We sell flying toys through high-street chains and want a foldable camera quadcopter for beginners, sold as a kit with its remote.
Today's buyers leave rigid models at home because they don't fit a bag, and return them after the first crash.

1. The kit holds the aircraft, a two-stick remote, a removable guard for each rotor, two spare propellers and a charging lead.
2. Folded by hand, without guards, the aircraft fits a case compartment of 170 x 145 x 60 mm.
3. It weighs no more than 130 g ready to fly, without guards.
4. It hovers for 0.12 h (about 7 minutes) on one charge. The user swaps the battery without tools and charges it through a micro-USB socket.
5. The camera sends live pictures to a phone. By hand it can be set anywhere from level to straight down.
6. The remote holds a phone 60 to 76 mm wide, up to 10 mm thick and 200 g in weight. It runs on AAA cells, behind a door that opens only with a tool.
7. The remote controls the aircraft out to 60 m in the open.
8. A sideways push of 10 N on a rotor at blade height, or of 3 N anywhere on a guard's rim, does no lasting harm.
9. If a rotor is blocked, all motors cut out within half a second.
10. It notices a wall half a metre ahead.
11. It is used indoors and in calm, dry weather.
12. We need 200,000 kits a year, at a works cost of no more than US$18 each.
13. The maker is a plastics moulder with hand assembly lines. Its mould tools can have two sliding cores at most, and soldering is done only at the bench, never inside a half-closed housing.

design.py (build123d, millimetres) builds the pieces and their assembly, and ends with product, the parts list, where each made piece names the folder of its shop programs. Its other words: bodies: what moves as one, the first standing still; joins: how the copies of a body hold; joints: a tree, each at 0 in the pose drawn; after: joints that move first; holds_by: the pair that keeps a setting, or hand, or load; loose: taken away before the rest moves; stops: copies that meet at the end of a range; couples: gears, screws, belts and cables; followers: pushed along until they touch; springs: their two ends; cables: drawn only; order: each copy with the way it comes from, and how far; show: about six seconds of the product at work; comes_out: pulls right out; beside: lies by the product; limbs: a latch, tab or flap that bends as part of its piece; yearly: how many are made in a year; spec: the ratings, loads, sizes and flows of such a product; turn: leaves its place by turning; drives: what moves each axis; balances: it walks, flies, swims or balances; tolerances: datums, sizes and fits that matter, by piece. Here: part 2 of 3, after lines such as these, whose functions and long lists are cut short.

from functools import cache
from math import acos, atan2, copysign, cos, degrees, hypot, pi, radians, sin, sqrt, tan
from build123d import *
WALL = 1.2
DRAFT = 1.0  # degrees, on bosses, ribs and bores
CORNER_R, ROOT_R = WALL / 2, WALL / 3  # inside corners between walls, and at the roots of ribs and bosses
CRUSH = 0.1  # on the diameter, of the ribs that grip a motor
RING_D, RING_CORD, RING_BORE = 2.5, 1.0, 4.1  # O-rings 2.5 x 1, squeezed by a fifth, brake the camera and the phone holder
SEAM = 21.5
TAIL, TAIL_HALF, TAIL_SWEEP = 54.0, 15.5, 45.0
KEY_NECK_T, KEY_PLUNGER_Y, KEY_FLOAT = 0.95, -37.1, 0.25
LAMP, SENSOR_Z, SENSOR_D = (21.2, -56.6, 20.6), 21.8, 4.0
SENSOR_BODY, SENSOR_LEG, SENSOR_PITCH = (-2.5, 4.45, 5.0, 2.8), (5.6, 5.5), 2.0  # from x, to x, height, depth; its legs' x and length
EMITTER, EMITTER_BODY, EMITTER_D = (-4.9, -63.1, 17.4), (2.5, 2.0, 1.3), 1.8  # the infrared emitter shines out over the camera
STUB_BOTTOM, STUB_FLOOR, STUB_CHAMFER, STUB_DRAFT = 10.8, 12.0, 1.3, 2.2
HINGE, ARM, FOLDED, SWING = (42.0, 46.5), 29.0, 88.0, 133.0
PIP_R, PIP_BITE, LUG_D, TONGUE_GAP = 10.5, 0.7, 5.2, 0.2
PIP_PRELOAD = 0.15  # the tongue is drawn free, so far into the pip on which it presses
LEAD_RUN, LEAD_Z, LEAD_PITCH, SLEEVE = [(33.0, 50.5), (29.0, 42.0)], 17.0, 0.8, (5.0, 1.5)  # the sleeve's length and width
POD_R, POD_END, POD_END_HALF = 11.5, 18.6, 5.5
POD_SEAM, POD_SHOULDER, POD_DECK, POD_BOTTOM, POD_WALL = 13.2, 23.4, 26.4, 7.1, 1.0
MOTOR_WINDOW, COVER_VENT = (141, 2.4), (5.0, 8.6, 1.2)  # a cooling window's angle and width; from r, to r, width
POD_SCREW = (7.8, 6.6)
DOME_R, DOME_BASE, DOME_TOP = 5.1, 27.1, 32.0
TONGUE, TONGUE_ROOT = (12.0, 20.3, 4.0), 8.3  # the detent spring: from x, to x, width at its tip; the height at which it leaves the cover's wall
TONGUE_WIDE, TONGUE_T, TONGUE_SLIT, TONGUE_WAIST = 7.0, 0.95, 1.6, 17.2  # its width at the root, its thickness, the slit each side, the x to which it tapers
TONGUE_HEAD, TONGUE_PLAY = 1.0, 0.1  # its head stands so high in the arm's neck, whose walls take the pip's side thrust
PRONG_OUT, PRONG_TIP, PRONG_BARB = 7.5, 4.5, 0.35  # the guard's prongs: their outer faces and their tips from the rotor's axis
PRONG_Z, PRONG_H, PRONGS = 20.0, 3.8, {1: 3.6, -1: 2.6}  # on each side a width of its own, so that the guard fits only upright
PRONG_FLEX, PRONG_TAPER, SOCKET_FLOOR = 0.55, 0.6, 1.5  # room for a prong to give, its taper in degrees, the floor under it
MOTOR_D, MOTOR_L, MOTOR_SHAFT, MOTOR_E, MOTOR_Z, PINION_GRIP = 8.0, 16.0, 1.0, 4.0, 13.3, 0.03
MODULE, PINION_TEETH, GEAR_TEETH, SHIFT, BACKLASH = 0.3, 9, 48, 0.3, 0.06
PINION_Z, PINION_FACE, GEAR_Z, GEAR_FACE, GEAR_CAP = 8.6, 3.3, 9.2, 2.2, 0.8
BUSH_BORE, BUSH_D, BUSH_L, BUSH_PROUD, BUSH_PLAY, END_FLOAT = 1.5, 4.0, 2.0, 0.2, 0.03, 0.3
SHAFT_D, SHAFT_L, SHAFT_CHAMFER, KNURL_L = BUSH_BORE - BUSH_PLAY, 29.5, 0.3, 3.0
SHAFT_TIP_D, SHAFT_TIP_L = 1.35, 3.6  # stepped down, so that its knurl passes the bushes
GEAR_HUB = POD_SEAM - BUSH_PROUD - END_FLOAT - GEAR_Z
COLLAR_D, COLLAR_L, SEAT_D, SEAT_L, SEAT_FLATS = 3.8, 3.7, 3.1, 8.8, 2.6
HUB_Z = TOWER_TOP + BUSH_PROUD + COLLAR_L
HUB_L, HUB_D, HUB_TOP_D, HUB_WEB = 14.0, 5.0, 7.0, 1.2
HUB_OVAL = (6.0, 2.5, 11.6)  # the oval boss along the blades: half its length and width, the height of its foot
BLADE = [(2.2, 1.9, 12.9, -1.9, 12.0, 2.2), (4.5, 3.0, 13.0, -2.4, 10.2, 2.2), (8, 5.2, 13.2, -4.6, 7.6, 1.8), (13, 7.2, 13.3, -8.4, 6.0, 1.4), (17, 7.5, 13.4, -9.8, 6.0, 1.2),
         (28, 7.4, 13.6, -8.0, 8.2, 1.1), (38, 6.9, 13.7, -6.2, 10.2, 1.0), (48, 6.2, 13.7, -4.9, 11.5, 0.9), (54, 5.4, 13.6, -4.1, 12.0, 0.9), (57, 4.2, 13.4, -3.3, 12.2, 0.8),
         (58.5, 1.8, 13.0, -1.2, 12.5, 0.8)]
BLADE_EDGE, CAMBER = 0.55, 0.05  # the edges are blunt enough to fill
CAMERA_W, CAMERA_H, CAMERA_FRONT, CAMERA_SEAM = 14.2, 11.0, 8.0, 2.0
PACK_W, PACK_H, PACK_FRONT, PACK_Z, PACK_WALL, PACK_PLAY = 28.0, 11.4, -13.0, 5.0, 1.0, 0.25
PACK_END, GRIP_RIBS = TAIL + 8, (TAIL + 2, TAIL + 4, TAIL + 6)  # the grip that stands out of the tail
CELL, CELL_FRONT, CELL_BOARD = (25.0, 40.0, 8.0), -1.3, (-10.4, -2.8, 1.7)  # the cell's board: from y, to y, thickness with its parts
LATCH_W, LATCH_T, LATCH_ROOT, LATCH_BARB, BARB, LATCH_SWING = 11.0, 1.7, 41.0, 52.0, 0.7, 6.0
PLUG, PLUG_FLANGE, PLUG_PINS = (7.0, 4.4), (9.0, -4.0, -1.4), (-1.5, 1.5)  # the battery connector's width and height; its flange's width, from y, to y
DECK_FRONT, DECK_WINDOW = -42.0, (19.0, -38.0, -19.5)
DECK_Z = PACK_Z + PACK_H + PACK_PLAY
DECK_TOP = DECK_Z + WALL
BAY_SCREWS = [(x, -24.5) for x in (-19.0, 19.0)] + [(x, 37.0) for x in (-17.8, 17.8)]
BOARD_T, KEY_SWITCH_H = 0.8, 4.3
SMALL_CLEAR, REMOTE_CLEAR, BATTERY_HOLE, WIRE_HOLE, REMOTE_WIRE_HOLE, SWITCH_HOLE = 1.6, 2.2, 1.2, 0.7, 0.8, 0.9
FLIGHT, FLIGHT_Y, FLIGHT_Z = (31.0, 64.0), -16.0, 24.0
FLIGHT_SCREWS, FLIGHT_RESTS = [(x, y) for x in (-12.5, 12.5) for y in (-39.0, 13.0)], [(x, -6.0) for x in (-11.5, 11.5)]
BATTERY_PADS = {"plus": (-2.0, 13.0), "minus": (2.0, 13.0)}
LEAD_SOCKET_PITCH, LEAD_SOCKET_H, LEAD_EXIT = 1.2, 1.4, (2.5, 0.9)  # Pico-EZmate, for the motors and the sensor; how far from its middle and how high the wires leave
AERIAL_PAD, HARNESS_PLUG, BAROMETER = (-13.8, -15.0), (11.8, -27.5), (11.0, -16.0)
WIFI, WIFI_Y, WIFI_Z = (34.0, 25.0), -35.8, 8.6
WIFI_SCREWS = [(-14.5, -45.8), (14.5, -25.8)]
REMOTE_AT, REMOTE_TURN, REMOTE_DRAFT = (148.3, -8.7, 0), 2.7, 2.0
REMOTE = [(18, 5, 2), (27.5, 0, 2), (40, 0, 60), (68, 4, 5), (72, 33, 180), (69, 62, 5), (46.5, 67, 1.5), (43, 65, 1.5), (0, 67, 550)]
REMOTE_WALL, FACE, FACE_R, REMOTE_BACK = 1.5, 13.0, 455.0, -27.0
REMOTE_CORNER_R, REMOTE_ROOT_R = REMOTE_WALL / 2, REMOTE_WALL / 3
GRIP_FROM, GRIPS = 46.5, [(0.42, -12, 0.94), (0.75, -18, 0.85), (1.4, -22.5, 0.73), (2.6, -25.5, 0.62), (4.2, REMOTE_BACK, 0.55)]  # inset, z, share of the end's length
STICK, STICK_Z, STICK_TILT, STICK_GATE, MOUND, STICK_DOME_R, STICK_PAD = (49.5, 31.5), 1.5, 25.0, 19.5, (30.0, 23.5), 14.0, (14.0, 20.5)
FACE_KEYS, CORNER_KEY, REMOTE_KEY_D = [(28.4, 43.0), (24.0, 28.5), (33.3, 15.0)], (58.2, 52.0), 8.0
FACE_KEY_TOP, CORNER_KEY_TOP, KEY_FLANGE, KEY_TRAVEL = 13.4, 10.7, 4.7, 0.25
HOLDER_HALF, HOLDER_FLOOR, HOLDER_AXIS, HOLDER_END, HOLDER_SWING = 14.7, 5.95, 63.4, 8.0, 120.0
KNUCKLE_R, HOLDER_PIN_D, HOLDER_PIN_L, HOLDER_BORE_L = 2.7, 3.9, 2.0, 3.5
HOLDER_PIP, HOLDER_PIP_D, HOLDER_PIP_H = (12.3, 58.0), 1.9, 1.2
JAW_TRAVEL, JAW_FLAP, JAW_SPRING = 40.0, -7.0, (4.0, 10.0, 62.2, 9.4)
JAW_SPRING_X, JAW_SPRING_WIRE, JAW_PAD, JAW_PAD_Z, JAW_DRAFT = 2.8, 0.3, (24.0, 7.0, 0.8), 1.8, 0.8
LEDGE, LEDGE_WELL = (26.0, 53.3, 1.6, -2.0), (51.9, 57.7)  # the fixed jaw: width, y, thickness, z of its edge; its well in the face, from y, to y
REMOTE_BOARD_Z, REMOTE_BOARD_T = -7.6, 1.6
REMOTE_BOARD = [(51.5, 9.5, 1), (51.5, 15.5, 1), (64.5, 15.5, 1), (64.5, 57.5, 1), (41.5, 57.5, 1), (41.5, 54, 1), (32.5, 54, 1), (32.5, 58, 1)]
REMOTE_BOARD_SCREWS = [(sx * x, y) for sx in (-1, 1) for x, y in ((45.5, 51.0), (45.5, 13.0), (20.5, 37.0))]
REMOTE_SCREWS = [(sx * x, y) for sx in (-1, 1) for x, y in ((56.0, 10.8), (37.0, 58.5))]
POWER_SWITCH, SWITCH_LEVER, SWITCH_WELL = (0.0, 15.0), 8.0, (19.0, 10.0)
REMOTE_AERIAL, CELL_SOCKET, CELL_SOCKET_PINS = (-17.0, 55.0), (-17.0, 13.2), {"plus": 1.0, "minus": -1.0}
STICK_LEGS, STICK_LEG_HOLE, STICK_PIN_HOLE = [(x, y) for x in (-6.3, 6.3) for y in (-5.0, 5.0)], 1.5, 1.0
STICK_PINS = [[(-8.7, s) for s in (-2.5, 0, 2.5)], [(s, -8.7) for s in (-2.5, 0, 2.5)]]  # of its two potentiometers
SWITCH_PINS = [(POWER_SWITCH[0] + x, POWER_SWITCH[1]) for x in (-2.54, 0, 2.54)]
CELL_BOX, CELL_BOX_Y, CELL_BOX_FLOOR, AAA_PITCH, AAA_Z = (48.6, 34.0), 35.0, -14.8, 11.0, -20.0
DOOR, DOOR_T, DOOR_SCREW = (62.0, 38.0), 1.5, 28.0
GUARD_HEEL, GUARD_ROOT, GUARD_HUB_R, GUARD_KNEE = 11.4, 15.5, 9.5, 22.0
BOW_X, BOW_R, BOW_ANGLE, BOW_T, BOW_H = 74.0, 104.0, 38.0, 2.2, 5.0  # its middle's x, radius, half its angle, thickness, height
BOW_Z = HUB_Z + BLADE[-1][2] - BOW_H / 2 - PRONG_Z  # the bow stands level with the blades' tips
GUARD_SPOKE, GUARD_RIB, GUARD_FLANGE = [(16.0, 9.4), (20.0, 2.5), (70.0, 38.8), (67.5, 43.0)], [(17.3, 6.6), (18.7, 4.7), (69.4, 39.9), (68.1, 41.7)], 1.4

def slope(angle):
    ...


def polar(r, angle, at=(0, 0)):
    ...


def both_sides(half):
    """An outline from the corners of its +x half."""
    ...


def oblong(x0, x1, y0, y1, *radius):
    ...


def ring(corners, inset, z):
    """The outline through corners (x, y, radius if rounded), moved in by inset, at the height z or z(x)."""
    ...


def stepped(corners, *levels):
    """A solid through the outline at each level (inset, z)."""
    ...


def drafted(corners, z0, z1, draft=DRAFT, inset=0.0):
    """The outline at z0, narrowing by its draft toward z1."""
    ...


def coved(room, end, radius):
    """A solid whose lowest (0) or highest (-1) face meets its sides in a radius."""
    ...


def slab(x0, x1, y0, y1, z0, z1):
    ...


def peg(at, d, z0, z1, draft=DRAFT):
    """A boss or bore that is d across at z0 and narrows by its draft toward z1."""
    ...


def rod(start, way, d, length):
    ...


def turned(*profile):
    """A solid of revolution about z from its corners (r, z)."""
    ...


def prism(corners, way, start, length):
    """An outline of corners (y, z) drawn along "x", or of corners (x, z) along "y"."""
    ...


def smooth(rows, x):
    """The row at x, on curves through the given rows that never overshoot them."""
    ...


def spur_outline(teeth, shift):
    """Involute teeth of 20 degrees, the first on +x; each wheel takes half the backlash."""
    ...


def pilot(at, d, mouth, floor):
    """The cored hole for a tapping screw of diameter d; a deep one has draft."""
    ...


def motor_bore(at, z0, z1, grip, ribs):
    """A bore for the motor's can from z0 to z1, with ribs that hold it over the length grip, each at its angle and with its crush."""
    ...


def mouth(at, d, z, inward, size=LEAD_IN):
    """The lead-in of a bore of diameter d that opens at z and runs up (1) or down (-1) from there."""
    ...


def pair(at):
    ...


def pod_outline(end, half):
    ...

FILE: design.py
def make_motor_dome():
    """Centred on the can and cemented to the pod, it shuts the motor in; a worn motor is changed with its whole arm."""
    high = DOME_TOP - DOME_BASE
    with BuildPart() as dome:
        Cylinder(DOME_R, high, align=(Align.CENTER, Align.CENTER, Align.MIN))
        fillet(dome.edges().sort_by(Axis.Z)[-1], 2.4)
        add(prism([(2, 0), (6.3, 0), (6.25, 2.4), (5.5, 3.8), (3.8, high - 0.25), (2, high - 0.25)], "y", -3, 6) & stepped(oblong(0, 6.4, -2.2, 2.2, 1.2), (0, 0), (0.05, 3.4), (0.8, high)))  # hood over the leads
        add([motor_bore((0, 0), 2.3, -0.1, 1.9, dict.fromkeys(range(45, 360, 90), CRUSH)), turned((0, 2.3), (MOTOR_D / 2 + 0.1, 2.3), (MOTOR_D / 2 - 0.3, 3), (2.4, high - 1), (0, high - 1))], mode=Mode.SUBTRACT)
        add(prism([(1, 0), (5.4, 0), (5.35, 2.1), (4.7, 3.1), (3.4, high - 1.15), (1, high - 1.15)], "y", -1.2, 2.4), mode=Mode.SUBTRACT)
    return dome.part


def cover_cup(wall=0.0):
    outline, top = pod_outline(TONGUE[0], 7.95), POD_SEAM + (0.5 if wall else 0)
    cup = stepped(outline, (wall, top), (wall + 0.2, POD_BOTTOM + 1.2 + 0.4 * wall), (1.4 + 0.4 * wall, POD_BOTTOM + wall))
    return cup + drafted(oblong(-3.8, 3.8, -3.3, 3.3, 3.2), POD_BOTTOM + 1.05, 1.2 + wall, 6, wall)


def cover_wells():
    return [peg((POD_SCREW[0], y), 3.2, POD_BOTTOM - 0.5, POD_SEAM - 1) for y in (-POD_SCREW[1], POD_SCREW[1])]


def tongue_room():
    """The gap in the cover's end wall in which the tongue stands free; the slit each side of it ends in a round."""
    inner, r, x = TONGUE_WIDE / 2, TONGUE_SLIT / 2, TONGUE[0] - 1.6
    gap = prism(both_sides([(inner + 2 * r, TONGUE_ROOT + r), (inner + 2 * r + 0.25, POD_SEAM + 0.1)]), "x", x, 6)
    return gap.fuse(*[rod((x, y, TONGUE_ROOT + r), (1, 0, 0), 2 * r, 6) for y in (-inner - r, inner + r)])


def tongue():
    """The detent's spring rises from the cover's end wall and runs out over the lugs, tapering so that it is evenly stressed."""
    x0, x1, wide = TONGUE
    low, head, foot = STUB_FLOOR + TONGUE_GAP, POD_SEAM + TONGUE_HEAD, TONGUE_ROOT + TONGUE_SLIT / 2
    upper = [(x0 - 1.16, foot), (x0 - 1.06, low - 1), (x0 - 0.85, low - 0.4), (x0 - 0.3, low + 0.1), (x0 + 3.2, low + TONGUE_T), (TONGUE_WAIST, low + TONGUE_T), (TONGUE_WAIST + 0.3, head)]
    side = [*upper, (x1, head), (x1, low), (x0 + 3.4, low), (x0 + 0.2, low - 0.75), (x0 - 0.12, low - 1.3), (x0 - 0.16, foot)]
    half = [(x0 - 2, TONGUE_WIDE / 2), (x0 + 0.5, TONGUE_WIDE / 2), (TONGUE_WAIST, wide / 2), (x1, wide / 2, 1.0)]
    return prism(side, "y", -TONGUE_WIDE, 2 * TONGUE_WIDE) & drafted([*half, *[(x, -y, *r) for x, y, *r in reversed(half)]], foot, head, 0)


def make_gear_cover():
    with BuildPart() as cover:
        add(cover_cup())
        add(cover_cup(POD_WALL), mode=Mode.SUBTRACT)
        # inside: screw wells, three pegs that set it in the pod, and the sprung tongue of the detent, all
        for y in (-POD_SCREW[1], POD_SCREW[1]):
            add(peg((POD_SCREW[0], y), 4.7, POD_SEAM, POD_BOTTOM, -DRAFT) & cover_cup(POD_WALL / 2))
            add(peg((POD_SCREW[0], y), 1.6, POD_SEAM, POD_SEAM - 1.5, 0), mode=Mode.SUBTRACT)
        add(cover_wells(), mode=Mode.SUBTRACT)
        for angle in (100, 180, 260):
            rib = drafted(oblong(POD_R - 2.2, POD_R - 0.5, -0.5, 0.5), POD_SEAM, POD_BOTTOM, -0.6)
            add([Rot(0, 0, angle) * rib & cover_cup(POD_WALL / 2), Rot(0, 0, angle) * slab(POD_R - 2.2, POD_R - 1.15, -0.5, 0.5, POD_SEAM - 0.5, POD_SEAM + 1.2)])
        add(tongue_room(), mode=Mode.SUBTRACT)
        add(tongue())
        add(peg((ARM - PIP_R, 0), 2 * (PIP_BITE - PIP_PRELOAD) + 0.5, STUB_FLOOR, POD_SEAM + TONGUE_HEAD, 0), mode=Mode.SUBTRACT)
        # the cooling air leaves by slots in the floor
        with BuildSketch(Plane.XY.offset(POD_BOTTOM)):
            with PolarLocations((COVER_VENT[0] + COVER_VENT[1]) / 2, 7, 60, 240, endpoint=True):
                SlotOverall(COVER_VENT[1] - COVER_VENT[0], COVER_VENT[2])
        extrude(amount=POD_WALL, mode=Mode.SUBTRACT)
    return cover.part


def make_pinion():
    """Its bore is blind, and is pressed home on the end of the motor's shaft."""
    bore = MOTOR_SHAFT - PINION_GRIP
    with BuildPart() as pinion:
        extrude(spur_outline(PINION_TEETH, SHIFT), PINION_FACE, dir=(0, 0, 1))
        add([peg((0, 0), bore, MOTOR_Z - MOTOR_E - PINION_Z, PINION_FACE, 0), mouth((0, 0), bore, PINION_FACE, -1, 0.15)], mode=Mode.SUBTRACT)
    return pinion.part


def make_main_gear():
    """A cap closes its bore. Gear and propeller seat are pressed home on the shaft's two ends, so its length sets the end float."""
    with BuildPart() as gear:
        extrude(spur_outline(GEAR_TEETH, -SHIFT), GEAR_FACE, dir=(0, 0, 1))
        with BuildSketch():
            Circle(5.7)
            with PolarLocations(3, 6):
                Rectangle(6, 1, mode=Mode.SUBTRACT)
            Circle(1.9, mode=Mode.SUBTRACT)
        extrude(amount=GEAR_FACE, mode=Mode.SUBTRACT)
        add([peg((0, 0), 3.4, GEAR_FACE, GEAR_HUB, 0), peg((0, 0), 3.4, 0, -GEAR_CAP, 20)])
        add([peg((0, 0), SHAFT_D - 0.02, 0, GEAR_HUB, 0), mouth((0, 0), SHAFT_D - 0.02, GEAR_HUB, -1)], mode=Mode.SUBTRACT)
    return gear.part


def make_rotor_shaft():
    with BuildPart() as shaft:
        add([peg((0, 0), SHAFT_D, 0, SHAFT_L - SHAFT_TIP_L, 0), peg((0, 0), SHAFT_TIP_D, 0, SHAFT_L, 0)])
        rims = shaft.edges().filter_by(GeomType.CIRCLE).sort_by(Axis.Z)
        chamfer([rims[0], rims[-1]], SHAFT_CHAMFER)
    return shaft.part


def keyed(d, flats, z0, z1):
    """The seat's upper part, with a flat each side."""
    return peg((0, 0), d, z0, z1, 0) & slab(-d, d, -flats / 2, flats / 2, z0, z1)


def make_propeller_seat():
    with BuildPart() as seat:
        add(peg((0, 0), COLLAR_D, 0, -COLLAR_L, 0.6))
        add([peg((0, 0), SEAT_D + 0.1, 0, SEAT_L - 2.8, 0.55), keyed(SEAT_D - 0.05, SEAT_FLATS, SEAT_L - 2.8, SEAT_L) & peg((0, 0), SEAT_FLATS - 0.1, SEAT_L, 0, -30)])
        end = GEAR_Z + SHAFT_L - HUB_Z
        add([peg((0, 0), SHAFT_D - 0.02, -COLLAR_L, end - SHAFT_TIP_L + 0.3, 0), peg((0, 0), SHAFT_TIP_D - 0.02, -COLLAR_L, end, 0), mouth((0, 0), SHAFT_D - 0.02, -COLLAR_L, 1)], mode=Mode.SUBTRACT)
        add(pilot((0, 0), 1.4, SEAT_L, end + 0.9), mode=Mode.SUBTRACT)
    return seat.part


def camber_line(station, hand, lift=(0, 0)):
    """Leading edge, middle and trailing edge of a blade's section, lifted by so much at the edges and in the middle."""
    r, y0, z0, y1, z1, _ = station
    return [Vector(r, hand * y0, z0 + lift[0]), Vector(r, hand * (y0 + y1) / 2, (z0 + z1) / 2 + CAMBER * (y0 - y1) + lift[1]), Vector(r, hand * y1, z1 + lift[0])]


def blade_stations():
    tip = BLADE[-1][0]
    return [smooth(BLADE, r) for r in (BLADE[0][0], 4, 6, 8, 10.5, 13, 16, 20, 25, 30, 35, 40, 45, 49, 52, tip - 3.5, tip - 2, tip - 1, tip - 0.4, tip)]


def blade(hand):
    sections = []
    for station in blade_stations():
        edge = max(BLADE_EDGE, station[5] - 0.7) / 2
        top, bottom = (camber_line(station, hand, (way * edge, way * station[5] / 2)) for way in (1, -1))
        sections.append(Wire([Edge.make_spline(top), Edge.make_line(top[2], bottom[2]), Edge.make_spline(bottom[::-1]), Edge.make_line(bottom[0], top[0])]))
    return Solid.make_loft(sections)


def hub_socket():
    return [peg((0, 0), SEAT_D + 0.18, 0, SEAT_L - 2.7, 0.55), keyed(SEAT_D + 0.02, SEAT_FLATS + 0.08, SEAT_L - 2.8, SEAT_L)]


def screw_well():
    return peg((0, 0), 3.6, HUB_L + 0.5, SEAT_L + HUB_WEB)


def propeller(hand):
    """hand 1 turns anticlockwise seen from above, -1 clockwise."""
    with BuildPart() as prop:
        add(turned((0, 0), (HUB_D / 2, 0), (HUB_D / 2 + 0.5, HUB_L - 4.5), (HUB_TOP_D / 2, HUB_L - 2.8), (HUB_TOP_D / 2, HUB_L - 0.3), (HUB_TOP_D / 2 - 0.3, HUB_L), (0, HUB_L)))
        with PolarLocations(0, 2):
            add(blade(hand))
        with BuildSketch(Plane.XY.offset(HUB_OVAL[2])):
            Ellipse(*HUB_OVAL[:2])
        with BuildSketch(Plane.XY.offset(HUB_L - 0.1)):
            Ellipse(HUB_OVAL[0] - 0.3, HUB_OVAL[1] - 0.1)
        loft()
        add(hub_socket(), mode=Mode.SUBTRACT)
        add([screw_well(), peg((0, 0), 1.6, SEAT_L - 1, HUB_L, 0)], mode=Mode.SUBTRACT)
    return prop.part


def make_propeller_a():
    return propeller(-1)


def make_propeller_b():
    return propeller(1)


# ---------------------------------------------------------------- battery and its bay, all

PACK_SEAM = PACK_Z + PACK_H - WALL
PLUG_Z = PACK_SEAM - PLUG[1] / 2
CELL_BOARD_Z = PACK_SEAM - PLUG[1]
CELL_BOARD_TOP = CELL_BOARD_Z + CELL_BOARD[2]


def pack_outline(radius=1.5, end=PACK_END):
    return oblong(-PACK_W / 2, PACK_W / 2, PACK_FRONT, end, radius)


def pack_notches():
    """For the plug, the charging socket and the latch, whose notch is also its stop."""
    return [prism(both_sides([(PLUG[0] / 2, PACK_SEAM - PLUG[1]), (PLUG[0] / 2 + 0.2, PACK_SEAM + 0.1)]), "y", PACK_FRONT - 1, 2.6),
            slab(PACK_W / 2 - 1.6, PACK_W / 2 + 1, CELL_BOARD[0] - 0.2, CELL_BOARD[1] + 0.2, PACK_SEAM - 2.9, PACK_SEAM + 0.1),
            prism(both_sides([(LATCH_W / 2 + 0.4, PACK_SEAM - 3.2), (LATCH_W / 2 + 0.6, PACK_SEAM + 0.1)]), "y", PACK_END - 1.6, 2.6)]


def make_battery_case():
    with BuildPart() as case:
        add(coved(drafted(pack_outline(), PACK_SEAM, PACK_Z, 0.7), 0, PACK_WALL + 0.3))
        add([drafted(oblong(-PACK_W / 2 - 0.5, PACK_W / 2 + 0.5, y - 0.55, y + 0.55, 0.4), PACK_SEAM, PACK_Z - 0.4, 0.7) for y in GRIP_RIBS])  # for finger and thumb
        add(coved(drafted(pack_outline(1.7), PACK_SEAM, PACK_Z + PACK_WALL, 0.7, PACK_WALL), 0, PACK_WALL / 2), mode=Mode.SUBTRACT)
        add(slab(-PACK_W / 2 + 0.6, PACK_W / 2 - 0.6, CELL_FRONT + CELL[1] + 0.5, CELL_FRONT + CELL[1] + 1.4, PACK_Z + 0.5, PACK_Z + PACK_WALL + 2.9))
        fillet(case.edges(Select.NEW), ROOT_R)
        # the board lies on four ribs between two stops and a bulkhead, which takes the push on its plug and keeps it off the cell
        (front, back, _), floor, top = CELL_BOARD, PACK_Z + 0.5, CELL_BOARD_TOP - 0.2
        add(drafted(oblong(-PACK_W / 2 + 0.6, PACK_W / 2 - 0.6, back + 0.05, back + 0.95), top, floor, -0.55))
        fillet(case.edges(Select.NEW), ROOT_R)
        add([drafted(oblong(x - 0.45, x + 0.45, PACK_FRONT + 0.6, back + 0.5), CELL_BOARD_Z, floor, -0.55) for x in (-9, -2.5, 2.5, 9)])
        fillet(case.edges(Select.NEW).filter_by_position(Axis.Z, 0, CELL_BOARD_Z - 0.1), PACK_WALL / 3)
        add([slab(x - 0.45, x + 0.45, PACK_FRONT + 0.6, front - 0.05, CELL_BOARD_Z, top) for x in (-9, 9)])
        add(pack_notches(), mode=Mode.SUBTRACT)
    return case.part


def make_battery_lid():
    """The thumb presses the ribbed end of the latch down with about 3.5 N, and so pinches the grip."""
    top, half, under, inner = PACK_SEAM + WALL, LATCH_W / 2, PACK_SEAM + WALL - LATCH_T, PACK_W / 2 - PACK_WALL - 0.05
    with BuildPart() as lid:
        add(drafted(pack_outline(), PACK_SEAM, top, 0) & coved(drafted(pack_outline(end=PACK_END + 5), PACK_Z, top, 0), -1, CORNER_R))  # rounded to pass the bay's corners
        add(slab(-half, half, LATCH_ROOT - 1, PACK_END, under, PACK_SEAM))
        add(drafted(oblong(-inner, inner, LATCH_ROOT - 1.7, LATCH_ROOT - 0.3), PACK_SEAM, PACK_SEAM - 2.5))  # stiffens the latch's root
        with BuildSketch(Plane.XY.offset(under)):
            with Locations(*pair((half + 0.5, (LATCH_ROOT + PACK_END + 1) / 2))):
                SlotOverall(PACK_END + 1 - LATCH_ROOT, 1, rotation=90)
        extrude(amount=LATCH_T, mode=Mode.SUBTRACT)
        add([prism([(y + 0.4, top), (y + 1.7, top), (y + 1.4, top + 0.8), (y + 0.7, top + 0.8)], "x", 0.5 - half, LATCH_W - 1) for y in GRIP_RIBS])
        add(prism([(LATCH_BARB - 2.6, top), (LATCH_BARB, top), (LATCH_BARB, DECK_Z + BARB), (LATCH_BARB - 0.5, DECK_Z + BARB)], "x", 1 - half, LATCH_W - 2))
        for sx in (-1, 1):
            add([slab(sx * (inner - 1), sx * inner, y, y + 8, PACK_SEAM - 0.9, PACK_SEAM) for y in (4, TAIL - 11)])
            add([slab(sx * 7.5, sx * 11, y, y + 1, PACK_SEAM - 0.9, PACK_SEAM) for y in (PACK_FRONT + PACK_WALL + 0.05, PACK_END - PACK_WALL - 1.05)])
        add(slab(-9.5, -8.5, CELL_BOARD[0] + 1.5, CELL_BOARD[1] - 1.5, CELL_BOARD_TOP + 0.05, PACK_SEAM))  # holds the board down
    return lid.part


BAY_HALF, BAY_LOW, BAY_END = PACK_W / 2 + PACK_PLAY, 7.0, TAIL - 3.6


def bay_tunnel(wall=0.0):
    """The room for the battery; with wall, the bay round it."""
    return drafted(oblong(-BAY_HALF - wall, BAY_HALF + wall, PACK_FRONT - wall, BAY_END + (0 if wall else 3)), DECK_Z, BAY_LOW - (0 if wall else 0.5), 0.6 if wall else -0.6)


def socket_notch():
    """The way of the socket's nose through the front wall, the slot that traps its flange both ways, and the way of its leads."""
    wide, front, back = PLUG_FLANGE
    return [prism(both_sides([(PLUG[0] / 2 + 0.15, BAY_LOW - 0.5), (PLUG[0] / 2 + 0.02, PACK_SEAM)]), "y", PACK_FRONT - 2, 2.5),
            drafted(oblong(-wide / 2, wide / 2, PACK_FRONT + front, PACK_FRONT + back), PACK_SEAM, BAY_LOW - 0.5, -0.55, -0.02),
            drafted(oblong(-2.7, 2.7, PACK_FRONT + front - 2, PACK_FRONT + front + 1), PLUG_Z + 1.2, BAY_LOW, -0.6)]


def make_battery_bay():
    side, half = BAY_HALF + WALL + 0.2, PLUG_FLANGE[0] / 2 + WALL
    ears = [[(side, y - 3.5), (x + 1.9, y - 1.9, 1.5), (x + 1.9, y + 1.9, 1.5), (side, y + 3.5)] for x, y in BAY_SCREWS if x > 0]
    with BuildPart() as bay:
        add(drafted(both_sides([(side, DECK_FRONT, 2), *ears[0], *ears[1], (side, BAY_END), (BAY_HALF + 0.3, BAY_END + 1), (BAY_HALF + 0.3, TAIL - 0.3)]), DECK_Z, DECK_TOP, 0))
        add([bay_tunnel(side - BAY_HALF), drafted(oblong(-half, half, PACK_FRONT + PLUG_FLANGE[1] - WALL - 0.1, PACK_FRONT - 0.5), DECK_Z, PACK_SEAM - PLUG[1], 0.6)])
        walls = bay.edges().filter_by_position(Axis.Y, DECK_WINDOW[2], PACK_FRONT - WALL).filter_by_position(Axis.X, 1 - side, side - 1)
        fillet(walls.group_by(Axis.Z)[-1], CORNER_R)
        room = bay_tunnel()
        add(room.fillet(CORNER_R, room.edges().filter_by_position(Axis.Z, BAY_LOW, DECK_TOP).filter_by_position(Axis.Y, PACK_FRONT - 1, BAY_END)), mode=Mode.SUBTRACT)
        add(drafted(oblong(-BAY_HALF - 0.3, BAY_HALF + 0.3, TAIL - 1.5, TAIL - 0.3), DECK_TOP, SEAM - 0.1))  # closes the tail above the battery
        fillet(bay.edges().filter_by(Axis.X).filter_by_position(Axis.Y, TAIL - 2, TAIL - 1).group_by(Axis.Z)[-2], CORNER_R)
        add([peg(at, d, FLIGHT_Z, DECK_TOP - 0.5, -DRAFT) for places, d in ((FLIGHT_SCREWS, 3.2), (FLIGHT_RESTS, 1.8)) for at in places])
        fillet(bay.edges(Select.NEW), ROOT_R)
        add([pilot(at, 1.4, FLIGHT_Z, DECK_TOP) for at in FLIGHT_SCREWS], mode=Mode.SUBTRACT)
        with BuildSketch(Plane.XY.offset(DECK_Z)):
            with Locations(*BAY_SCREWS):
                Circle(0.8)
            with Locations((0, (DECK_WINDOW[1] + DECK_WINDOW[2]) / 2)):
                RectangleRounded(DECK_WINDOW[0], DECK_WINDOW[2] - DECK_WINDOW[1], 2)
            with Locations((0, -2), (0, 14), (0, 30)):
                RectangleRounded(16, 12, 2)
            with Locations((0, LATCH_BARB - 1.25)):
                Rectangle(LATCH_W - 1, 3.2)
        extrude(amount=WALL + CORNER_R, mode=Mode.SUBTRACT)
        add(socket_notch(), mode=Mode.SUBTRACT)
    return bay.part


# ---------------------------------------------------------------- boards

def flight_holes():
    """Each hole of the flight board: its place and diameter."""
    return [(at, SMALL_CLEAR) for at in FLIGHT_SCREWS] + [(at, BATTERY_HOLE) for at in BATTERY_PADS.values()] + [(AERIAL_PAD, WIRE_HOLE)]


def board(outline, thickness, holes):
    with BuildPart() as blank:
        add(drafted(outline, 0, thickness, 0))
        add([peg(at, d, 0, thickness, 0) for at, d in holes], mode=Mode.SUBTRACT)
    return blank.part


FLIGHT_OUTLINE = oblong(-FLIGHT[0] / 2, FLIGHT[0] / 2, FLIGHT_Y - FLIGHT[1] / 2, FLIGHT_Y + FLIGHT[1] / 2, 2)
WIFI_OUTLINE = oblong(-WIFI[0] / 2, WIFI[0] / 2, WIFI_Y - WIFI[1] / 2, WIFI_Y + WIFI[1] / 2, 2)


def make_flight_board():
    return board(FLIGHT_OUTLINE, BOARD_T, flight_holes())


def make_wifi_board():
    return board(WIFI_OUTLINE, BOARD_T, [(at, SMALL_CLEAR) for at in WIFI_SCREWS])


def about(at, places):
    return [(at[0] + x, at[1] + y) for x, y in places]


def make_remote_board():
    holes = [(REMOTE_BOARD_SCREWS, REMOTE_CLEAR), ([REMOTE_AERIAL, *about(CELL_SOCKET, [(0, y) for y in CELL_SOCKET_PINS.values()])], REMOTE_WIRE_HOLE), (SWITCH_PINS, SWITCH_HOLE)]
    holes += [(about(at, places), d) for at in pair(STICK) for places, d in ((STICK_LEGS, STICK_LEG_HOLE), *[(pins, STICK_PIN_HOLE) for pins in STICK_PINS])]
    return board(both_sides(REMOTE_BOARD), REMOTE_BOARD_T, [(at, d) for places, d in holes for at in places])


# ---------------------------------------------------------------- remote

REMOTE_BOARD_TOP = REMOTE_BOARD_Z + REMOTE_BOARD_T
SWITCH_TOP = REMOTE_BOARD_TOP + KEY_SWITCH_H
KEYS = [(at, FACE_KEY_TOP) for key in FACE_KEYS for at in pair(key)] + [(at, CORNER_KEY_TOP) for at in pair(CORNER_KEY)]
NOTCH_Y, TOP_Y = REMOTE[0][1], HOLDER_AXIS + KNUCKLE_R
HOLDER_TOP, HOLDER_ROOF, HOLDER_SEAM, HOLDER_COVER_T, HOLDER_LEAN = FACE - 0.1, FACE - 1.3, 7.1, 1.1, -REMOTE_DRAFT


def face_z(x):
    return FACE - x * x / (2 * FACE_R)


@cache
def remote_face(wall=0.0):
    """The remote in front of its seam; with wall, the room inside."""
    lean, knee = wall + (FACE - 2) * slope(REMOTE_DRAFT), 2 + 0.45 * wall
    sides = stepped(both_sides(REMOTE), (wall, -1 if wall else 0), (lean, lambda x: face_z(x) - knee), (lean + 2.6, lambda x: face_z(x) - knee + 2.8), (lean + 2.6, FACE + 3))
    return sides & rod((0, -5, FACE - FACE_R), (0, 1, 0), 2 * (FACE_R - wall), 80).rotate(Axis((0, 0, FACE - FACE_R), (0, 1, 0)), 90)


@cache
def remote_belly(wall=0.0):
    """The remote behind its seam, drawn in toward the grips; with wall, the room inside."""
    def level(inset, z, share):
        corners = [(min(x, GRIP_FROM + (x - GRIP_FROM) * share), y - (1 - share) * (x - 36) * (y > 50 and x > 44) / 3, r) for x, y, r in REMOTE]
        return ring(both_sides(corners), inset + wall * (1 - 0.6 * (inset / GRIPS[-1][0]) ** 2), z + wall * (z / REMOTE_BACK) ** 6)
    return Solid.make_loft([level(0, 1 if wall else 0, 1), level(*GRIPS[0])], ruled=True) + Solid.make_loft([level(*grip) for grip in GRIPS])

def ledge_well(wall=0.0):
    """Takes the holder's fixed jaw when it is stowed."""
    half = LEDGE[0] / 2 + 0.4 + wall
    return coved(drafted(oblong(-half, half, LEDGE_WELL[0] - wall, LEDGE_WELL[1] + wall, 0.8 + wall), LEDGE[3] - 0.4 - wall, HOLDER_FLOOR + 0.5, -0.6), 0, CORNER_R + wall)


def holder_channel(wall=0.0):
    """The channel across the face and down the top edge in which the phone holder lies, with the power switch's well; with wall, the walls round it."""
    half, (x, y), (dx, dy) = HOLDER_HALF + 0.25 + wall, POWER_SWITCH, [size / 2 + wall for size in SWITCH_WELL]
    across = coved(drafted(oblong(-half, half, -5, 73), HOLDER_FLOOR - wall, FACE + 1, -0.6), 0, CORNER_R + wall)
    ends = [drafted(oblong(-half, half, *ends), 0 if wall else -0.5, HOLDER_FLOOR + 0.5, -0.6) for ends in ((HOLDER_AXIS - KNUCKLE_R - 0.5 - wall, 70), (-2, NOTCH_Y + 3.1 + wall))]
    wells = [ledge_well(wall), coved(drafted(oblong(x - dx, x + dx, y - dy, y + dy, 2 + wall), 0.2 - wall, HOLDER_FLOOR + 0.5, -2), 0, REMOTE_CORNER_R + wall)]
    channel = across.fuse(*wells)
    return (channel.fillet(REMOTE_CORNER_R, new_edges(across, *wells, combined=channel)) if wall else channel).fuse(*ends)


def holder_pins(d, reach=HOLDER_BORE_L):
    return rod((-HOLDER_HALF - reach, HOLDER_AXIS, 0), (1, 0, 0), d, 2 * (HOLDER_HALF + reach))


def pin_seat(sx, z):
    return drafted(oblong(sx * (HOLDER_HALF + 0.5), sx * (HOLDER_HALF + HOLDER_BORE_L + WALL), HOLDER_AXIS - RING_BORE / 2 - WALL, TOP_Y + 1), 0, z, -0.6)


def stick_hollow(at, grow=0.0):
    return Pos(*at, STICK_Z) * Solid.make_sphere(STICK_DOME_R + 0.4 + grow, angle1=0)


def key_hole(at, top):
    return [peg(at, REMOTE_KEY_D + 0.5, top - KEY_FLANGE - 1, FACE + 1, -DRAFT), peg(at, REMOTE_KEY_D + 0.4, top - 2.3, top + 0.5, -20)]


def make_remote_front():
    with BuildPart() as front:
        add(remote_face())
        add([Pos(*at) * turned((0, 7), (MOUND[0] / 2, 7), (MOUND[0] / 2, face_z(STICK[0]) - 1.7), (MOUND[1] / 2 + 0.6, FACE - 0.4), (MOUND[1] / 2 - 0.3, FACE), (0, FACE)) for at in pair(STICK)])
        add(remote_face(REMOTE_WALL), mode=Mode.SUBTRACT)
        # inside: the channel's walls, seats for the holder's pins, guides for the keys, bosses for the board and the back, all
        add(holder_channel(REMOTE_WALL) & remote_face(REMOTE_WALL / 2))
        fillet(front.edges(Select.NEW).filter_by_position(Axis.Z, HOLDER_FLOOR + 1, FACE), REMOTE_CORNER_R)
        add([ledge_well(REMOTE_WALL), *[pin_seat(sx, FACE) & remote_face(REMOTE_WALL / 2) for sx in (-1, 1)]])
        add([peg(at, REMOTE_KEY_D + 2.8, top - KEY_FLANGE + KEY_FLOAT, FACE, -DRAFT) & remote_face(REMOTE_WALL / 2) for at, top in KEYS])
        fillet(front.edges(Select.NEW), REMOTE_ROOT_R)
        bosses = [(at, REMOTE_BOARD_TOP) for at in REMOTE_BOARD_SCREWS] + [(at, -1.2) for at in REMOTE_SCREWS]
        add([peg(at, 4.2, z, face_z(at[0]) - 0.8, -0.7) for at, z in bosses])
        fillet(front.edges(Select.NEW), REMOTE_ROOT_R)
        add([pilot(at, 2, z, min(z + 9, face_z(at[0]) - 2)) for at, z in bosses], mode=Mode.SUBTRACT)
        add([holder_channel(), holder_pins(RING_BORE), *[stick_hollow(at) for at in pair(STICK)]], mode=Mode.SUBTRACT)
        for at, top in KEYS:
            add(key_hole(at, top), mode=Mode.SUBTRACT)
        with BuildSketch(Plane.XY.offset(-2)):
            with Locations(*pair(STICK)):
                RectangleRounded(STICK_GATE, STICK_GATE, 6.5)
            with Locations(POWER_SWITCH):
                Rectangle(4.6, 2.2)
        extrude(amount=FACE + 3, mode=Mode.SUBTRACT)
    return front.part


def cell_box(wall=0.0):
    """The compartment for three AAA cells, with the step for its door; with wall, the walls round them."""
    def room(size, top, radius):
        outline = oblong(-size[0] / 2 - wall, size[0] / 2 + wall, CELL_BOX_Y - size[1] / 2 - wall, CELL_BOX_Y + size[1] / 2 + wall, 1 + wall)
        return coved(drafted(outline, top + wall, REMOTE_BACK - 0.5, -0.6), -1, radius)
    cells, step = room(CELL_BOX, CELL_BOX_FLOOR, REMOTE_CORNER_R + wall), room((DOOR[0] + 0.4, DOOR[1] + 0.4), REMOTE_BACK + DOOR_T, REMOTE_CORNER_R)
    box = cells + step
    return box.fillet(REMOTE_CORNER_R, new_edges(cells, step, combined=box)) if wall else box


def remote_wells():
    return [peg(at, 4.4, -2.7, REMOTE_BACK - 1, -0.6) for at in REMOTE_SCREWS]


def door_pilots():
    return [pilot(at, 2, REMOTE_BACK + DOOR_T - 0.1, REMOTE_BACK + 7.2) for at in pair((DOOR_SCREW, CELL_BOX_Y))]


def remote_notches():
    """Where the holder's knuckle turns, with a sloping floor that stops it, and where its jaw lies."""
    half, lean = HOLDER_HALF + 0.25, HOLDER_SWING - 90
    floor = Location((0, HOLDER_AXIS, 0), (-lean - HOLDER_LEAN, 0, 0)) * slab(-20, 20, -9, 9, -KNUCKLE_R - 0.02, 9)
    knuckle = prism(both_sides([(half - 0.1, -7), (half + 0.27, 0.1)]), "y", HOLDER_AXIS - KNUCKLE_R - 0.4, 8) & (floor + slab(-20, 20, 50, HOLDER_AXIS, -KNUCKLE_R - 0.2, 1))
    return [knuckle, prism(both_sides([(half, JAW_FLAP - 0.3), (half + 0.35, 0.1)]), "y", NOTCH_Y - 1, 3.2)]


CONTACT_X = CELL_BOX[0] / 2
CONTACTS = {"plus": (-1, -AAA_PITCH), "minus": (1, AAA_PITCH), "right": (1, -AAA_PITCH / 2), "left": (-1, AAA_PITCH / 2)}  # the end of the box, and y from its middle


def contact_slots(top):
    """For the contacts' tags, through the rounded corner and the floor of the cell box."""
    return [slab(sx * (CONTACT_X - 0.9), sx * CONTACT_X, CELL_BOX_Y + y - 1.5, CELL_BOX_Y + y + 1.5, CELL_BOX_FLOOR - 1, top) for sx, y in CONTACTS.values()]


def make_remote_back():
    with BuildPart() as back:
        add(remote_belly())
        add(remote_belly(REMOTE_WALL), mode=Mode.SUBTRACT)
        add(cell_box(REMOTE_WALL) & remote_belly(REMOTE_WALL / 2))
        fillet(back.edges(Select.NEW), REMOTE_ROOT_R)
        add([pin_seat(sx, REMOTE_BACK) & remote_belly(REMOTE_WALL / 2) for sx in (-1, 1)])
        fillet(back.edges(Select.NEW).filter_by_position(Axis.Z, REMOTE_BACK, -1), REMOTE_ROOT_R)
        add([peg(at, 6.8, 0, REMOTE_BACK, -0.6) & remote_belly(REMOTE_WALL / 2) for at in REMOTE_SCREWS])
        add([drafted(oblong(sx * (CONTACT_X + 1), sx * (DOOR_SCREW + 2.1), CELL_BOX_Y - 2.1, CELL_BOX_Y + 2.1), REMOTE_BACK + DOOR_T + 1, REMOTE_BACK + 8.5) for sx in (-1, 1)])
        add([cell_box(), *door_pilots(), holder_pins(RING_BORE), *remote_wells(), *remote_notches()], mode=Mode.SUBTRACT)
        add([cut for at in REMOTE_SCREWS for cut in (peg(at, 4.6, -1.2, 0.1, -10), peg(at, 2.2, -3, 0, 0))], mode=Mode.SUBTRACT)
        add(contact_slots(CELL_BOX_FLOOR + 2), mode=Mode.SUBTRACT)
    return back.part


def make_battery_door():
    with BuildPart() as door:
        add(coved(drafted(oblong(-DOOR[0] / 2, DOOR[0] / 2, -DOOR[1] / 2, DOOR[1] / 2, 1), 0, DOOR_T, 0), -1, REMOTE_CORNER_R))
        with Locations(*[(x, 0, DOOR_T + 0.1) for x in (-12, 12)]):
            Box(1, CELL_BOX[1] - 1, 0.2)
        with Locations(*pair((DOOR_SCREW, 0))):
            Hole(1.1)
    return door.part


def holder_underside():
    """What the arm leaves free for the remote's face."""
    return prism([(-10, -4), (HOLDER_AXIS - KNUCKLE_R + 0.2, -4), (HOLDER_AXIS - KNUCKLE_R - 0.25, HOLDER_SEAM), (-10, HOLDER_SEAM)], "x", -40, 80)


def make_holder_arm():
    half = HOLDER_HALF
    with BuildPart() as arm:
        profile = [(HOLDER_END, 0), (TOP_Y, 0), (TOP_Y + (HOLDER_TOP - 1.9) * slope(HOLDER_LEAN), HOLDER_TOP - 1.9), (TOP_Y - 2.1, HOLDER_TOP), (HOLDER_END, HOLDER_TOP)]
        add(prism(profile, "x", -half, 2 * half) & drafted(oblong(-half, half, 0, 70), 0, FACE, 0.6))
        add(rod((-half, HOLDER_AXIS, 0), (1, 0, 0), 2 * KNUCKLE_R, 2 * half) & slab(-half, half, 0, 70, -KNUCKLE_R - 1, 0))
        add([holder_pins(HOLDER_PIN_D, HOLDER_PIN_L), holder_pins(RING_D, HOLDER_BORE_L - 0.3)])  # pins, stepped down for their O-rings
        add(holder_underside(), mode=Mode.SUBTRACT)
        add(stepped(oblong(1.3 - half, half - 1.3, 0, TOP_Y - 1.4), (0, -4), (0.3, HOLDER_ROOF - 1), (1.1, HOLDER_ROOF)), mode=Mode.SUBTRACT)
        # the springs' posts and the jaw's stops
        add([drafted(oblong(x - 1.9, x + 1.9, JAW_SPRING[1] - 1.5, JAW_SPRING[1]), HOLDER_SEAM + 0.1, HOLDER_ROOF + 0.1, -0.6) for x in (-JAW_SPRING_X, JAW_SPRING_X)])
        add([drafted(oblong(sx * 11.3, sx * (half - 1), HOLDER_END + 4.5, HOLDER_END + 6), HOLDER_SEAM + 1.8, HOLDER_ROOF + 0.1, 0) for sx in (-1, 1)])
        add([peg(at, HOLDER_PIP_D, HOLDER_TOP, HOLDER_TOP + HOLDER_PIP_H, 10) for at in pair(HOLDER_PIP)])
    return arm.part


def make_holder_cover():
    """Closes the holder's arm behind the jaw, and carries the ledge on which the phone stands."""
    wide, y, thick, edge = LEDGE
    with BuildPart() as cover:
        add(slab(0.2 - HOLDER_HALF, HOLDER_HALF - 0.2, HOLDER_END, HOLDER_AXIS - KNUCKLE_R - 0.9, HOLDER_SEAM - HOLDER_COVER_T, HOLDER_SEAM))
        add([slab(sx * (HOLDER_HALF - 2.7), sx * (HOLDER_HALF - 1.55), HOLDER_END + 1, HOLDER_AXIS - 5, HOLDER_SEAM, HOLDER_SEAM + 1.2) for sx in (-1, 1)])
        add(drafted(oblong(-wide / 2, wide / 2, y, y + thick), HOLDER_SEAM - HOLDER_COVER_T, edge, JAW_DRAFT))
    return cover.part


def finger_slot(reach=1.0):
    return slab(-12.5, 12.5, NOTCH_Y - reach, NOTCH_Y + 1.0, HOLDER_TOP - 5.4, HOLDER_TOP - 2.6)


def thumb_relief(reach=1.0):
    """The arrow-shaped hollow under the finger slot."""
    return [prism(both_sides(relief), "y", NOTCH_Y - reach, reach + 0.5) for relief in ([(3.6, 0.5), (0, 5)], [(3.6, -2), (3.6, -0.9)])]


def jaw_face(z):
    """The y of the sliding jaw's inner face."""
    return NOTCH_Y + 1.5 + (z - JAW_FLAP) * slope(JAW_DRAFT)


def make_holder_slide():
    half, roof, tail = HOLDER_HALF, HOLDER_ROOF - 0.15, JAW_SPRING[2] + 1.3
    with BuildPart() as jaw:
        head = [(NOTCH_Y + 0.35, JAW_FLAP), *[(jaw_face(z), z) for z in (JAW_FLAP, HOLDER_SEAM - 0.5)], (HOLDER_END - 0.05, HOLDER_SEAM - 0.5), (HOLDER_END, roof - 0.6), (HOLDER_END, HOLDER_TOP),
                (NOTCH_Y + 1.9, HOLDER_TOP), (NOTCH_Y + 0.1, roof - 0.6)]
        add(prism(head, "x", -half, 2 * half) & drafted(oblong(-half, half, 0, 20), HOLDER_TOP, JAW_FLAP, 0.6))
        fillet(jaw.edges().filter_by(Axis.X).filter_by_position(Axis.Z, HOLDER_SEAM - 1, HOLDER_SEAM).sort_by(Axis.Y)[0], CORNER_R)
        add([finger_slot(), *thumb_relief()], mode=Mode.SUBTRACT)
        # the slider with its windows for the springs
        shoulder = HOLDER_END + 6 + JAW_TRAVEL
        add(drafted(both_sides([(11.1, HOLDER_END - 0.5), (11.1, shoulder), (12.25, shoulder), (12.25, tail - 2)]), roof - 1.2, roof, 0))
        add(drafted(oblong(-JAW_SPRING_X - 3.4, JAW_SPRING_X + 3.4, HOLDER_END - 0.5, tail), roof, HOLDER_SEAM + 0.15, 0.6))
        fillet(jaw.edges(Select.NEW).filter_by_position(Axis.Y, HOLDER_END + 1, shoulder), CORNER_R)
        add([drafted(oblong(x - 2.2, x + 2.2, JAW_SPRING[1] - 2, JAW_SPRING[2], ROOT_R), roof, HOLDER_SEAM, -0.6) for x in (-JAW_SPRING_X, JAW_SPRING_X)], mode=Mode.SUBTRACT)
    return jaw.part


def make_stick_cap():
    """About the stick's pivot."""
    r, (pad_d, top) = STICK_DOME_R, STICK_PAD
    with BuildPart() as cap:
        with BuildSketch(Plane.XZ):
            with BuildLine():
                rim, inner, neck = polar(r, 23), polar(r - 1.1, 21.8), (2.8, sqrt(r * r - 2.8 ** 2))
                RadiusArc(rim, neck, -r)
                Polyline(neck, (2.8, top - 3.1), (pad_d / 2 - 0.3, top - 2.2), (pad_d / 2, top - 1.3), (pad_d / 2 - 0.9, top - 0.2), (4.2, top), (3.6, top - 0.4), (0, top - 0.6),
                         (0, 5), (2.5, 5), root := (2.65, sqrt((r - 1.1) ** 2 - 2.65 ** 2)))
                RadiusArc(root, inner, r - 1.1)
                Polyline(inner, (rim[0], inner[1]), rim)
            make_face()
        revolve(axis=Axis.Z)
        with PolarLocations(0, 16):
            add(slab(4.7, pad_d / 2 + 0.2, -0.35, 0.35, top - 0.7, top + 1), mode=Mode.SUBTRACT)
        add([keyed(3, 1.94, 5, 10.8), peg((0, 0), 1.9, 10.8, top - 2)], mode=Mode.SUBTRACT)  # pinches the lever's flats
    return cap.part


def key(top):
    """A key of the remote, from the tip of its stem."""
    high, r = top - SWITCH_TOP, REMOTE_KEY_D / 2
    flange = high - KEY_FLANGE
    with BuildPart() as button:
        add(turned((0, 0), (0.9, 0), (1.05, high - 1.3), (r - 1.15, high - 1.3), (r - 1.05, flange - 1), (r + 0.9, flange - 1), (r + 0.9, flange), (r + 0.05, flange), (r - 0.03, high), (0, high)))
        fillet(button.faces().sort_by(Axis.Z)[-1].edges(), 0.8)
    return button.part


def make_face_key():
    return key(FACE_KEY_TOP)


def make_corner_key():
    return key(CORNER_KEY_TOP)


# ---------------------------------------------------------------- guard

def round_bow(*profile):
    """A solid of revolution about the centre of the guard's bow, from its corners (x on the guard's middle line, z)."""
    return Pos(BOW_X - BOW_R, 0) * turned(*[(x + BOW_R - BOW_X, z) for x, z in profile])


def spoke_top(x):
    """The spokes rise from the hub to the bow."""
    return PRONG_H + (BOW_Z + GUARD_FLANGE - PRONG_H) * (x - GUARD_KNEE) / (BOW_X - BOW_T / 2 - GUARD_KNEE)


def make_guard():
    inner, half_way = BOW_X - BOW_T / 2, (GUARD_KNEE + BOW_X) / 2 + 6
    top = [(BOW_X, spoke_top(inner)), (inner, spoke_top(inner)), (GUARD_KNEE, PRONG_H), (0, PRONG_H)]
    with BuildPart() as guard:
        # the hub, with a heel that meets the pod and two prongs that snap behind its wall
        with BuildSketch():
            with Locations((GUARD_ROOT, 0)):
                Circle(GUARD_HUB_R)
                Rectangle(GUARD_HUB_R, 2 * GUARD_HUB_R, align=(Align.MIN, Align.CENTER), mode=Mode.INTERSECT)
                Rectangle(GUARD_ROOT - GUARD_HEEL, 5.2, align=(Align.MAX, Align.CENTER))
            for sy, wide in PRONGS.items():
                with Locations((PRONG_TIP, sy * (PRONG_OUT - wide / 2))):
                    RectangleRounded(GUARD_ROOT + 4 - PRONG_TIP, wide, 1, align=(Align.MIN, Align.CENTER))
                with Locations((PRONG_TIP + 1.2, sy * (PRONG_OUT + PRONG_BARB - 0.9))):
                    Circle(0.9)
        extrude(amount=PRONG_H)
        taper = (GUARD_HEEL - 2 - PRONG_TIP) * slope(PRONG_TAPER)
        add(prism([(PRONG_TIP, taper), (GUARD_HEEL - 2, 0), (30, 0), (30, PRONG_H), (GUARD_HEEL - 2, PRONG_H), (PRONG_TIP, PRONG_H - taper)], "y", -15, 30), mode=Mode.INTERSECT)
        # two spokes, each a flange with a rib under it
        flange = round_bow(*top, *[(x, z - GUARD_FLANGE) for x, z in reversed(top)])
        rib = round_bow(*top, (0, 0), (GUARD_KNEE, 0), *[(x, spoke_top(x) - BOW_H) for x in (GUARD_KNEE + 3, half_way)], (inner - 3, spoke_top(inner - 3) - 1), (BOW_X, BOW_Z + 0.4))
        for sy in (-1, 1):
            add(drafted([(x, sy * y) for x, y in GUARD_SPOKE], 0, BOW_Z + BOW_H, 0) & flange)
            add(drafted([(x, sy * y) for x, y in GUARD_RIB], BOW_Z + BOW_H, 0, 0.55) & rib)
        # the bow, with round ends
        lean, centre = BOW_H * slope(DRAFT), (BOW_X - BOW_R, 0)
        ends = [polar(BOW_R, angle, centre) for angle in (-BOW_ANGLE, BOW_ANGLE)]
        sector = drafted([centre, *[polar(2 * BOW_R, angle, centre) for angle in (-BOW_ANGLE, BOW_ANGLE)]], BOW_Z, BOW_Z + BOW_H, 0)
        add(round_bow((inner, BOW_Z), (inner + BOW_T, BOW_Z), (inner + BOW_T - lean, BOW_Z + BOW_H), (inner + lean, BOW_Z + BOW_H)) & sector)
        add([peg(at, BOW_T + 0.6, BOW_Z, BOW_Z + BOW_H) for at in ends])
    return guard.part


# ---------------------------------------------------------------- bought parts

def tapping_screw(d, length):
    head, high = round(1.9 * d, 1), 0.83 * d
    with BuildPart() as screw:
        add(turned((0, -length), (0.1 * d, -length), (d / 2, 0.8 * d - length), (d / 2, 0), (head / 2, 0), (head / 2, 0.58 * high), (0.34 * head, high), (0, high)))
        with Locations((0, 0, high)):
            Box(0.55 * head, 0.12 * head, high, mode=Mode.SUBTRACT)
            Box(0.12 * head, 0.55 * head, high, mode=Mode.SUBTRACT)
    return screw.part


def make_motor_can():
    """Trade size 816. The front face on z = 0, the shaft toward -z."""
    with BuildPart() as can:
        Cylinder(MOTOR_D / 2, MOTOR_L, align=(Align.CENTER, Align.CENTER, Align.MIN))
        fillet(can.edges().group_by(Axis.Z)[0], 0.4)
        add(peg((0, 0), 3, 0, -0.5, 0))
        add([peg((0, 0), MOTOR_D - 1, MOTOR_L, MOTOR_L - 0.4, 0), peg((0, 0), MOTOR_SHAFT + 0.06, -0.5, MOTOR_L - 2, 0)], mode=Mode.SUBTRACT)
    return can.part


def make_motor_shaft():
    with BuildPart() as shaft:
        add(peg((0, 0), MOTOR_SHAFT, -MOTOR_E, MOTOR_L - 3, 0))
        chamfer(shaft.edges().group_by(Axis.Z)[0], 0.1)
    return shaft.part


def make_bush():
    """ISO 2795, 1.5 x 4 x 2."""
    with BuildPart() as bush:
        add(peg((0, 0), BUSH_D, 0, BUSH_L, 0))
        chamfer(bush.edges().filter_by(GeomType.CIRCLE), 0.2)
        Hole(BUSH_BORE / 2)
    return bush.part


def make_o_ring():
    with BuildPart() as o_ring:
        Torus((RING_D + RING_CORD) / 2, RING_CORD / 2)
    return o_ring.part


def make_lead_sleeve():
    """Drawn oval over its two leads, along x."""
    length, wide = SLEEVE
    with BuildPart() as sleeve:
        with BuildSketch(Plane.YZ):
            SlotOverall(wide + LEAD_PITCH, wide, rotation=90)
            SlotOverall(0.7 + LEAD_PITCH, 0.7, rotation=90, mode=Mode.SUBTRACT)
        extrude(amount=length / 2, both=True)
    return sleeve.part


def make_jaw_pad():
    """Its sticky face lies on y = 0."""
    wide, high, thick = JAW_PAD
    with BuildPart() as pad:
        Box(wide, thick, high, align=(Align.CENTER, Align.MIN, Align.CENTER))
    return pad.part


def usb_plug(length, shell, grip):
    """Lying flat, its tip at x = 0: the shell's length, width and height to USB 2.0, the grip's width and height."""
    (reach, wide, high), middle = shell, grip[1] / 2
    with BuildPart() as plug:
        add(slab(4 - length, -reach, -grip[0] / 2, grip[0] / 2, 0, grip[1]))
        fillet(plug.edges().filter_by(Axis.X), 1.5)
        add([slab(-reach, 0, -wide / 2, wide / 2, middle - high / 2, middle + high / 2), rod((-length, 0, middle), (1, 0, 0), 4, 4)])
        add(slab(1 - reach, 0, 0.3 - wide / 2, wide / 2 - 0.3, middle, middle + high / 2 - 0.3), mode=Mode.SUBTRACT)
    return plug.part


def make_lamp():
    """T-1 case, on its flange; the leads are cut short."""
    with BuildPart() as lamp:
        add([peg((0, 0), 3.8, 0, 1, 0), peg((0, 0), 3, 1, 3.66, 0), Pos(0, 0, 3.66) * Solid.make_sphere(1.5, angle1=0)])
        with Locations((-1.25, 0, -2), (1.25, 0, -2)):
            Box(0.5, 0.5, 4)
    return lamp.part


def make_obstacle_sensor():
    """A minicast case on its side, the lens toward -y and the face round it on y = 0; its three legs are bent aft."""
    (x0, x1, high, deep), (leg, length) = SENSOR_BODY, SENSOR_LEG
    with BuildPart() as sensor:
        add([slab(x0, x1, 0, deep, -high / 2, high / 2), Rot(90, 0, 0) * Solid.make_sphere(SENSOR_D / 2 - 0.05, angle1=0)])
        for z in (-SENSOR_PITCH, 0, SENSOR_PITCH):
            add([slab(x1, leg + 0.2, 1.2, 1.6, z - 0.25, z + 0.25), slab(leg - 0.2, leg + 0.2, 1.2, length, z - 0.25, z + 0.25)])
    return sensor.part


def make_infrared_emitter():
    """T-3/4 case, its back on y = 0 and its lens toward -y."""
    wide, high, deep = EMITTER_BODY
    with BuildPart() as emitter:
        add([slab(-wide / 2, wide / 2, -deep, 0, -high / 2, high / 2), Location((0, -deep, 0), (90, 0, 0)) * Solid.make_sphere(EMITTER_D / 2, angle1=0)])
    return emitter.part


def make_camera_module():
    """An 8 x 8 holder on its sensor board, with the lens barrel and the glass."""
    with BuildPart() as module:
        add([slab(-4, 4, -4, 4, 1.4, 5.2), peg((0, 0), 6.5, 5.2, CAMERA_FRONT - 1.1, 0), peg((0, 0), 4.5, CAMERA_FRONT - 1.1, CAMERA_FRONT - 0.4, 0), peg((0, 0), 2, CAMERA_FRONT - 0.4, CAMERA_FRONT + 0.1, 0)])
    return module.part


def make_cell():
    tabs = CELL_BOARD_TOP - PACK_Z - PACK_WALL
    with BuildPart() as cell:
        add(slab(-CELL[0] / 2, CELL[0] / 2, 0, CELL[1], 0, CELL[2]))
        fillet(cell.edges().filter_by(Axis.Y), 1.5)
        add([slab(x - 1.5, x + 1.5, CELL_BOARD[1] - CELL_FRONT - 2.2, 0.5, tabs, tabs + 0.2) for x in (-5.5, 5.5)])  # its two tabs
    return cell.part


def make_cell_board():
    """The cell's protection and charging board, with its micro-USB socket at the side and its plug, with funnelled holes, in front."""
    (front, back, _), z, face = CELL_BOARD, PACK_SEAM, PACK_FRONT + 0.15
    with BuildPart() as unit:
        add([slab(-CELL[0] / 2, CELL[0] / 2, front, back, CELL_BOARD_Z, CELL_BOARD_TOP), slab(7.6, PACK_W / 2 - 0.3, front + 0.1, back - 0.1, CELL_BOARD_TOP, z - 0.2),
             slab(-PLUG[0] / 2, PLUG[0] / 2, face, front + 3.4, CELL_BOARD_Z, z)])
        add(slab(9, PACK_W / 2, front + 0.35, back - 0.35, z - 2.4, z - 0.5), mode=Mode.SUBTRACT)
        add([Location((x, face, PLUG_Z), (-90, 0, 0)) * turned((0, 0), (1.1, 0), (0.51, 0.6), (0.51, 4.5), (0, 4.5)) for x in PLUG_PINS], mode=Mode.SUBTRACT)
    return unit.part


def make_battery_socket():
    """From the bay's front wall, two pointed pins toward the battery."""
    wide, front, back = PLUG_FLANGE
    with BuildPart() as socket:
        add([slab(-PLUG[0] / 2, PLUG[0] / 2, back, -0.1, -PLUG[1] / 2, PLUG[1] / 2), slab(-wide / 2, wide / 2, front, back, -PLUG[1] / 2, PLUG[1] / 2)])
        add([Location((x, 0, 0), (-90, 0, 0)) * turned((0, -1), (0.5, -1), (0.5, 3.8), (0.2, 4.2), (0, 4.2)) for x in PLUG_PINS])
    return socket.part


def lead_plug(ways, grip=0.02):
    """Pico-EZmate receptacle, whose wires leave toward -y; grip larger all round than its seat."""
    half, top = (ways - 1) * LEAD_SOCKET_PITCH / 2, LEAD_SOCKET_H + 0.15
    with BuildPart() as plug:
        add([slab(-half - 1.1 - grip, half + 1.1 + grip, -2 - grip, 1.4 + grip, 0.3, top), slab(-half - 0.4, half + 0.4, -LEAD_EXIT[0], -2, 0.55, top)])
    return plug.part


def lead_socket(ways):
    """Its header, into which it is pressed from above."""
    half = (ways - 1) * LEAD_SOCKET_PITCH / 2 + 1.5
    with BuildPart() as socket:
        add(slab(-half, half, -LEAD_EXIT[0], 2, 0, LEAD_SOCKET_H))
        add(lead_plug(ways, 0), mode=Mode.SUBTRACT)
    return socket.part
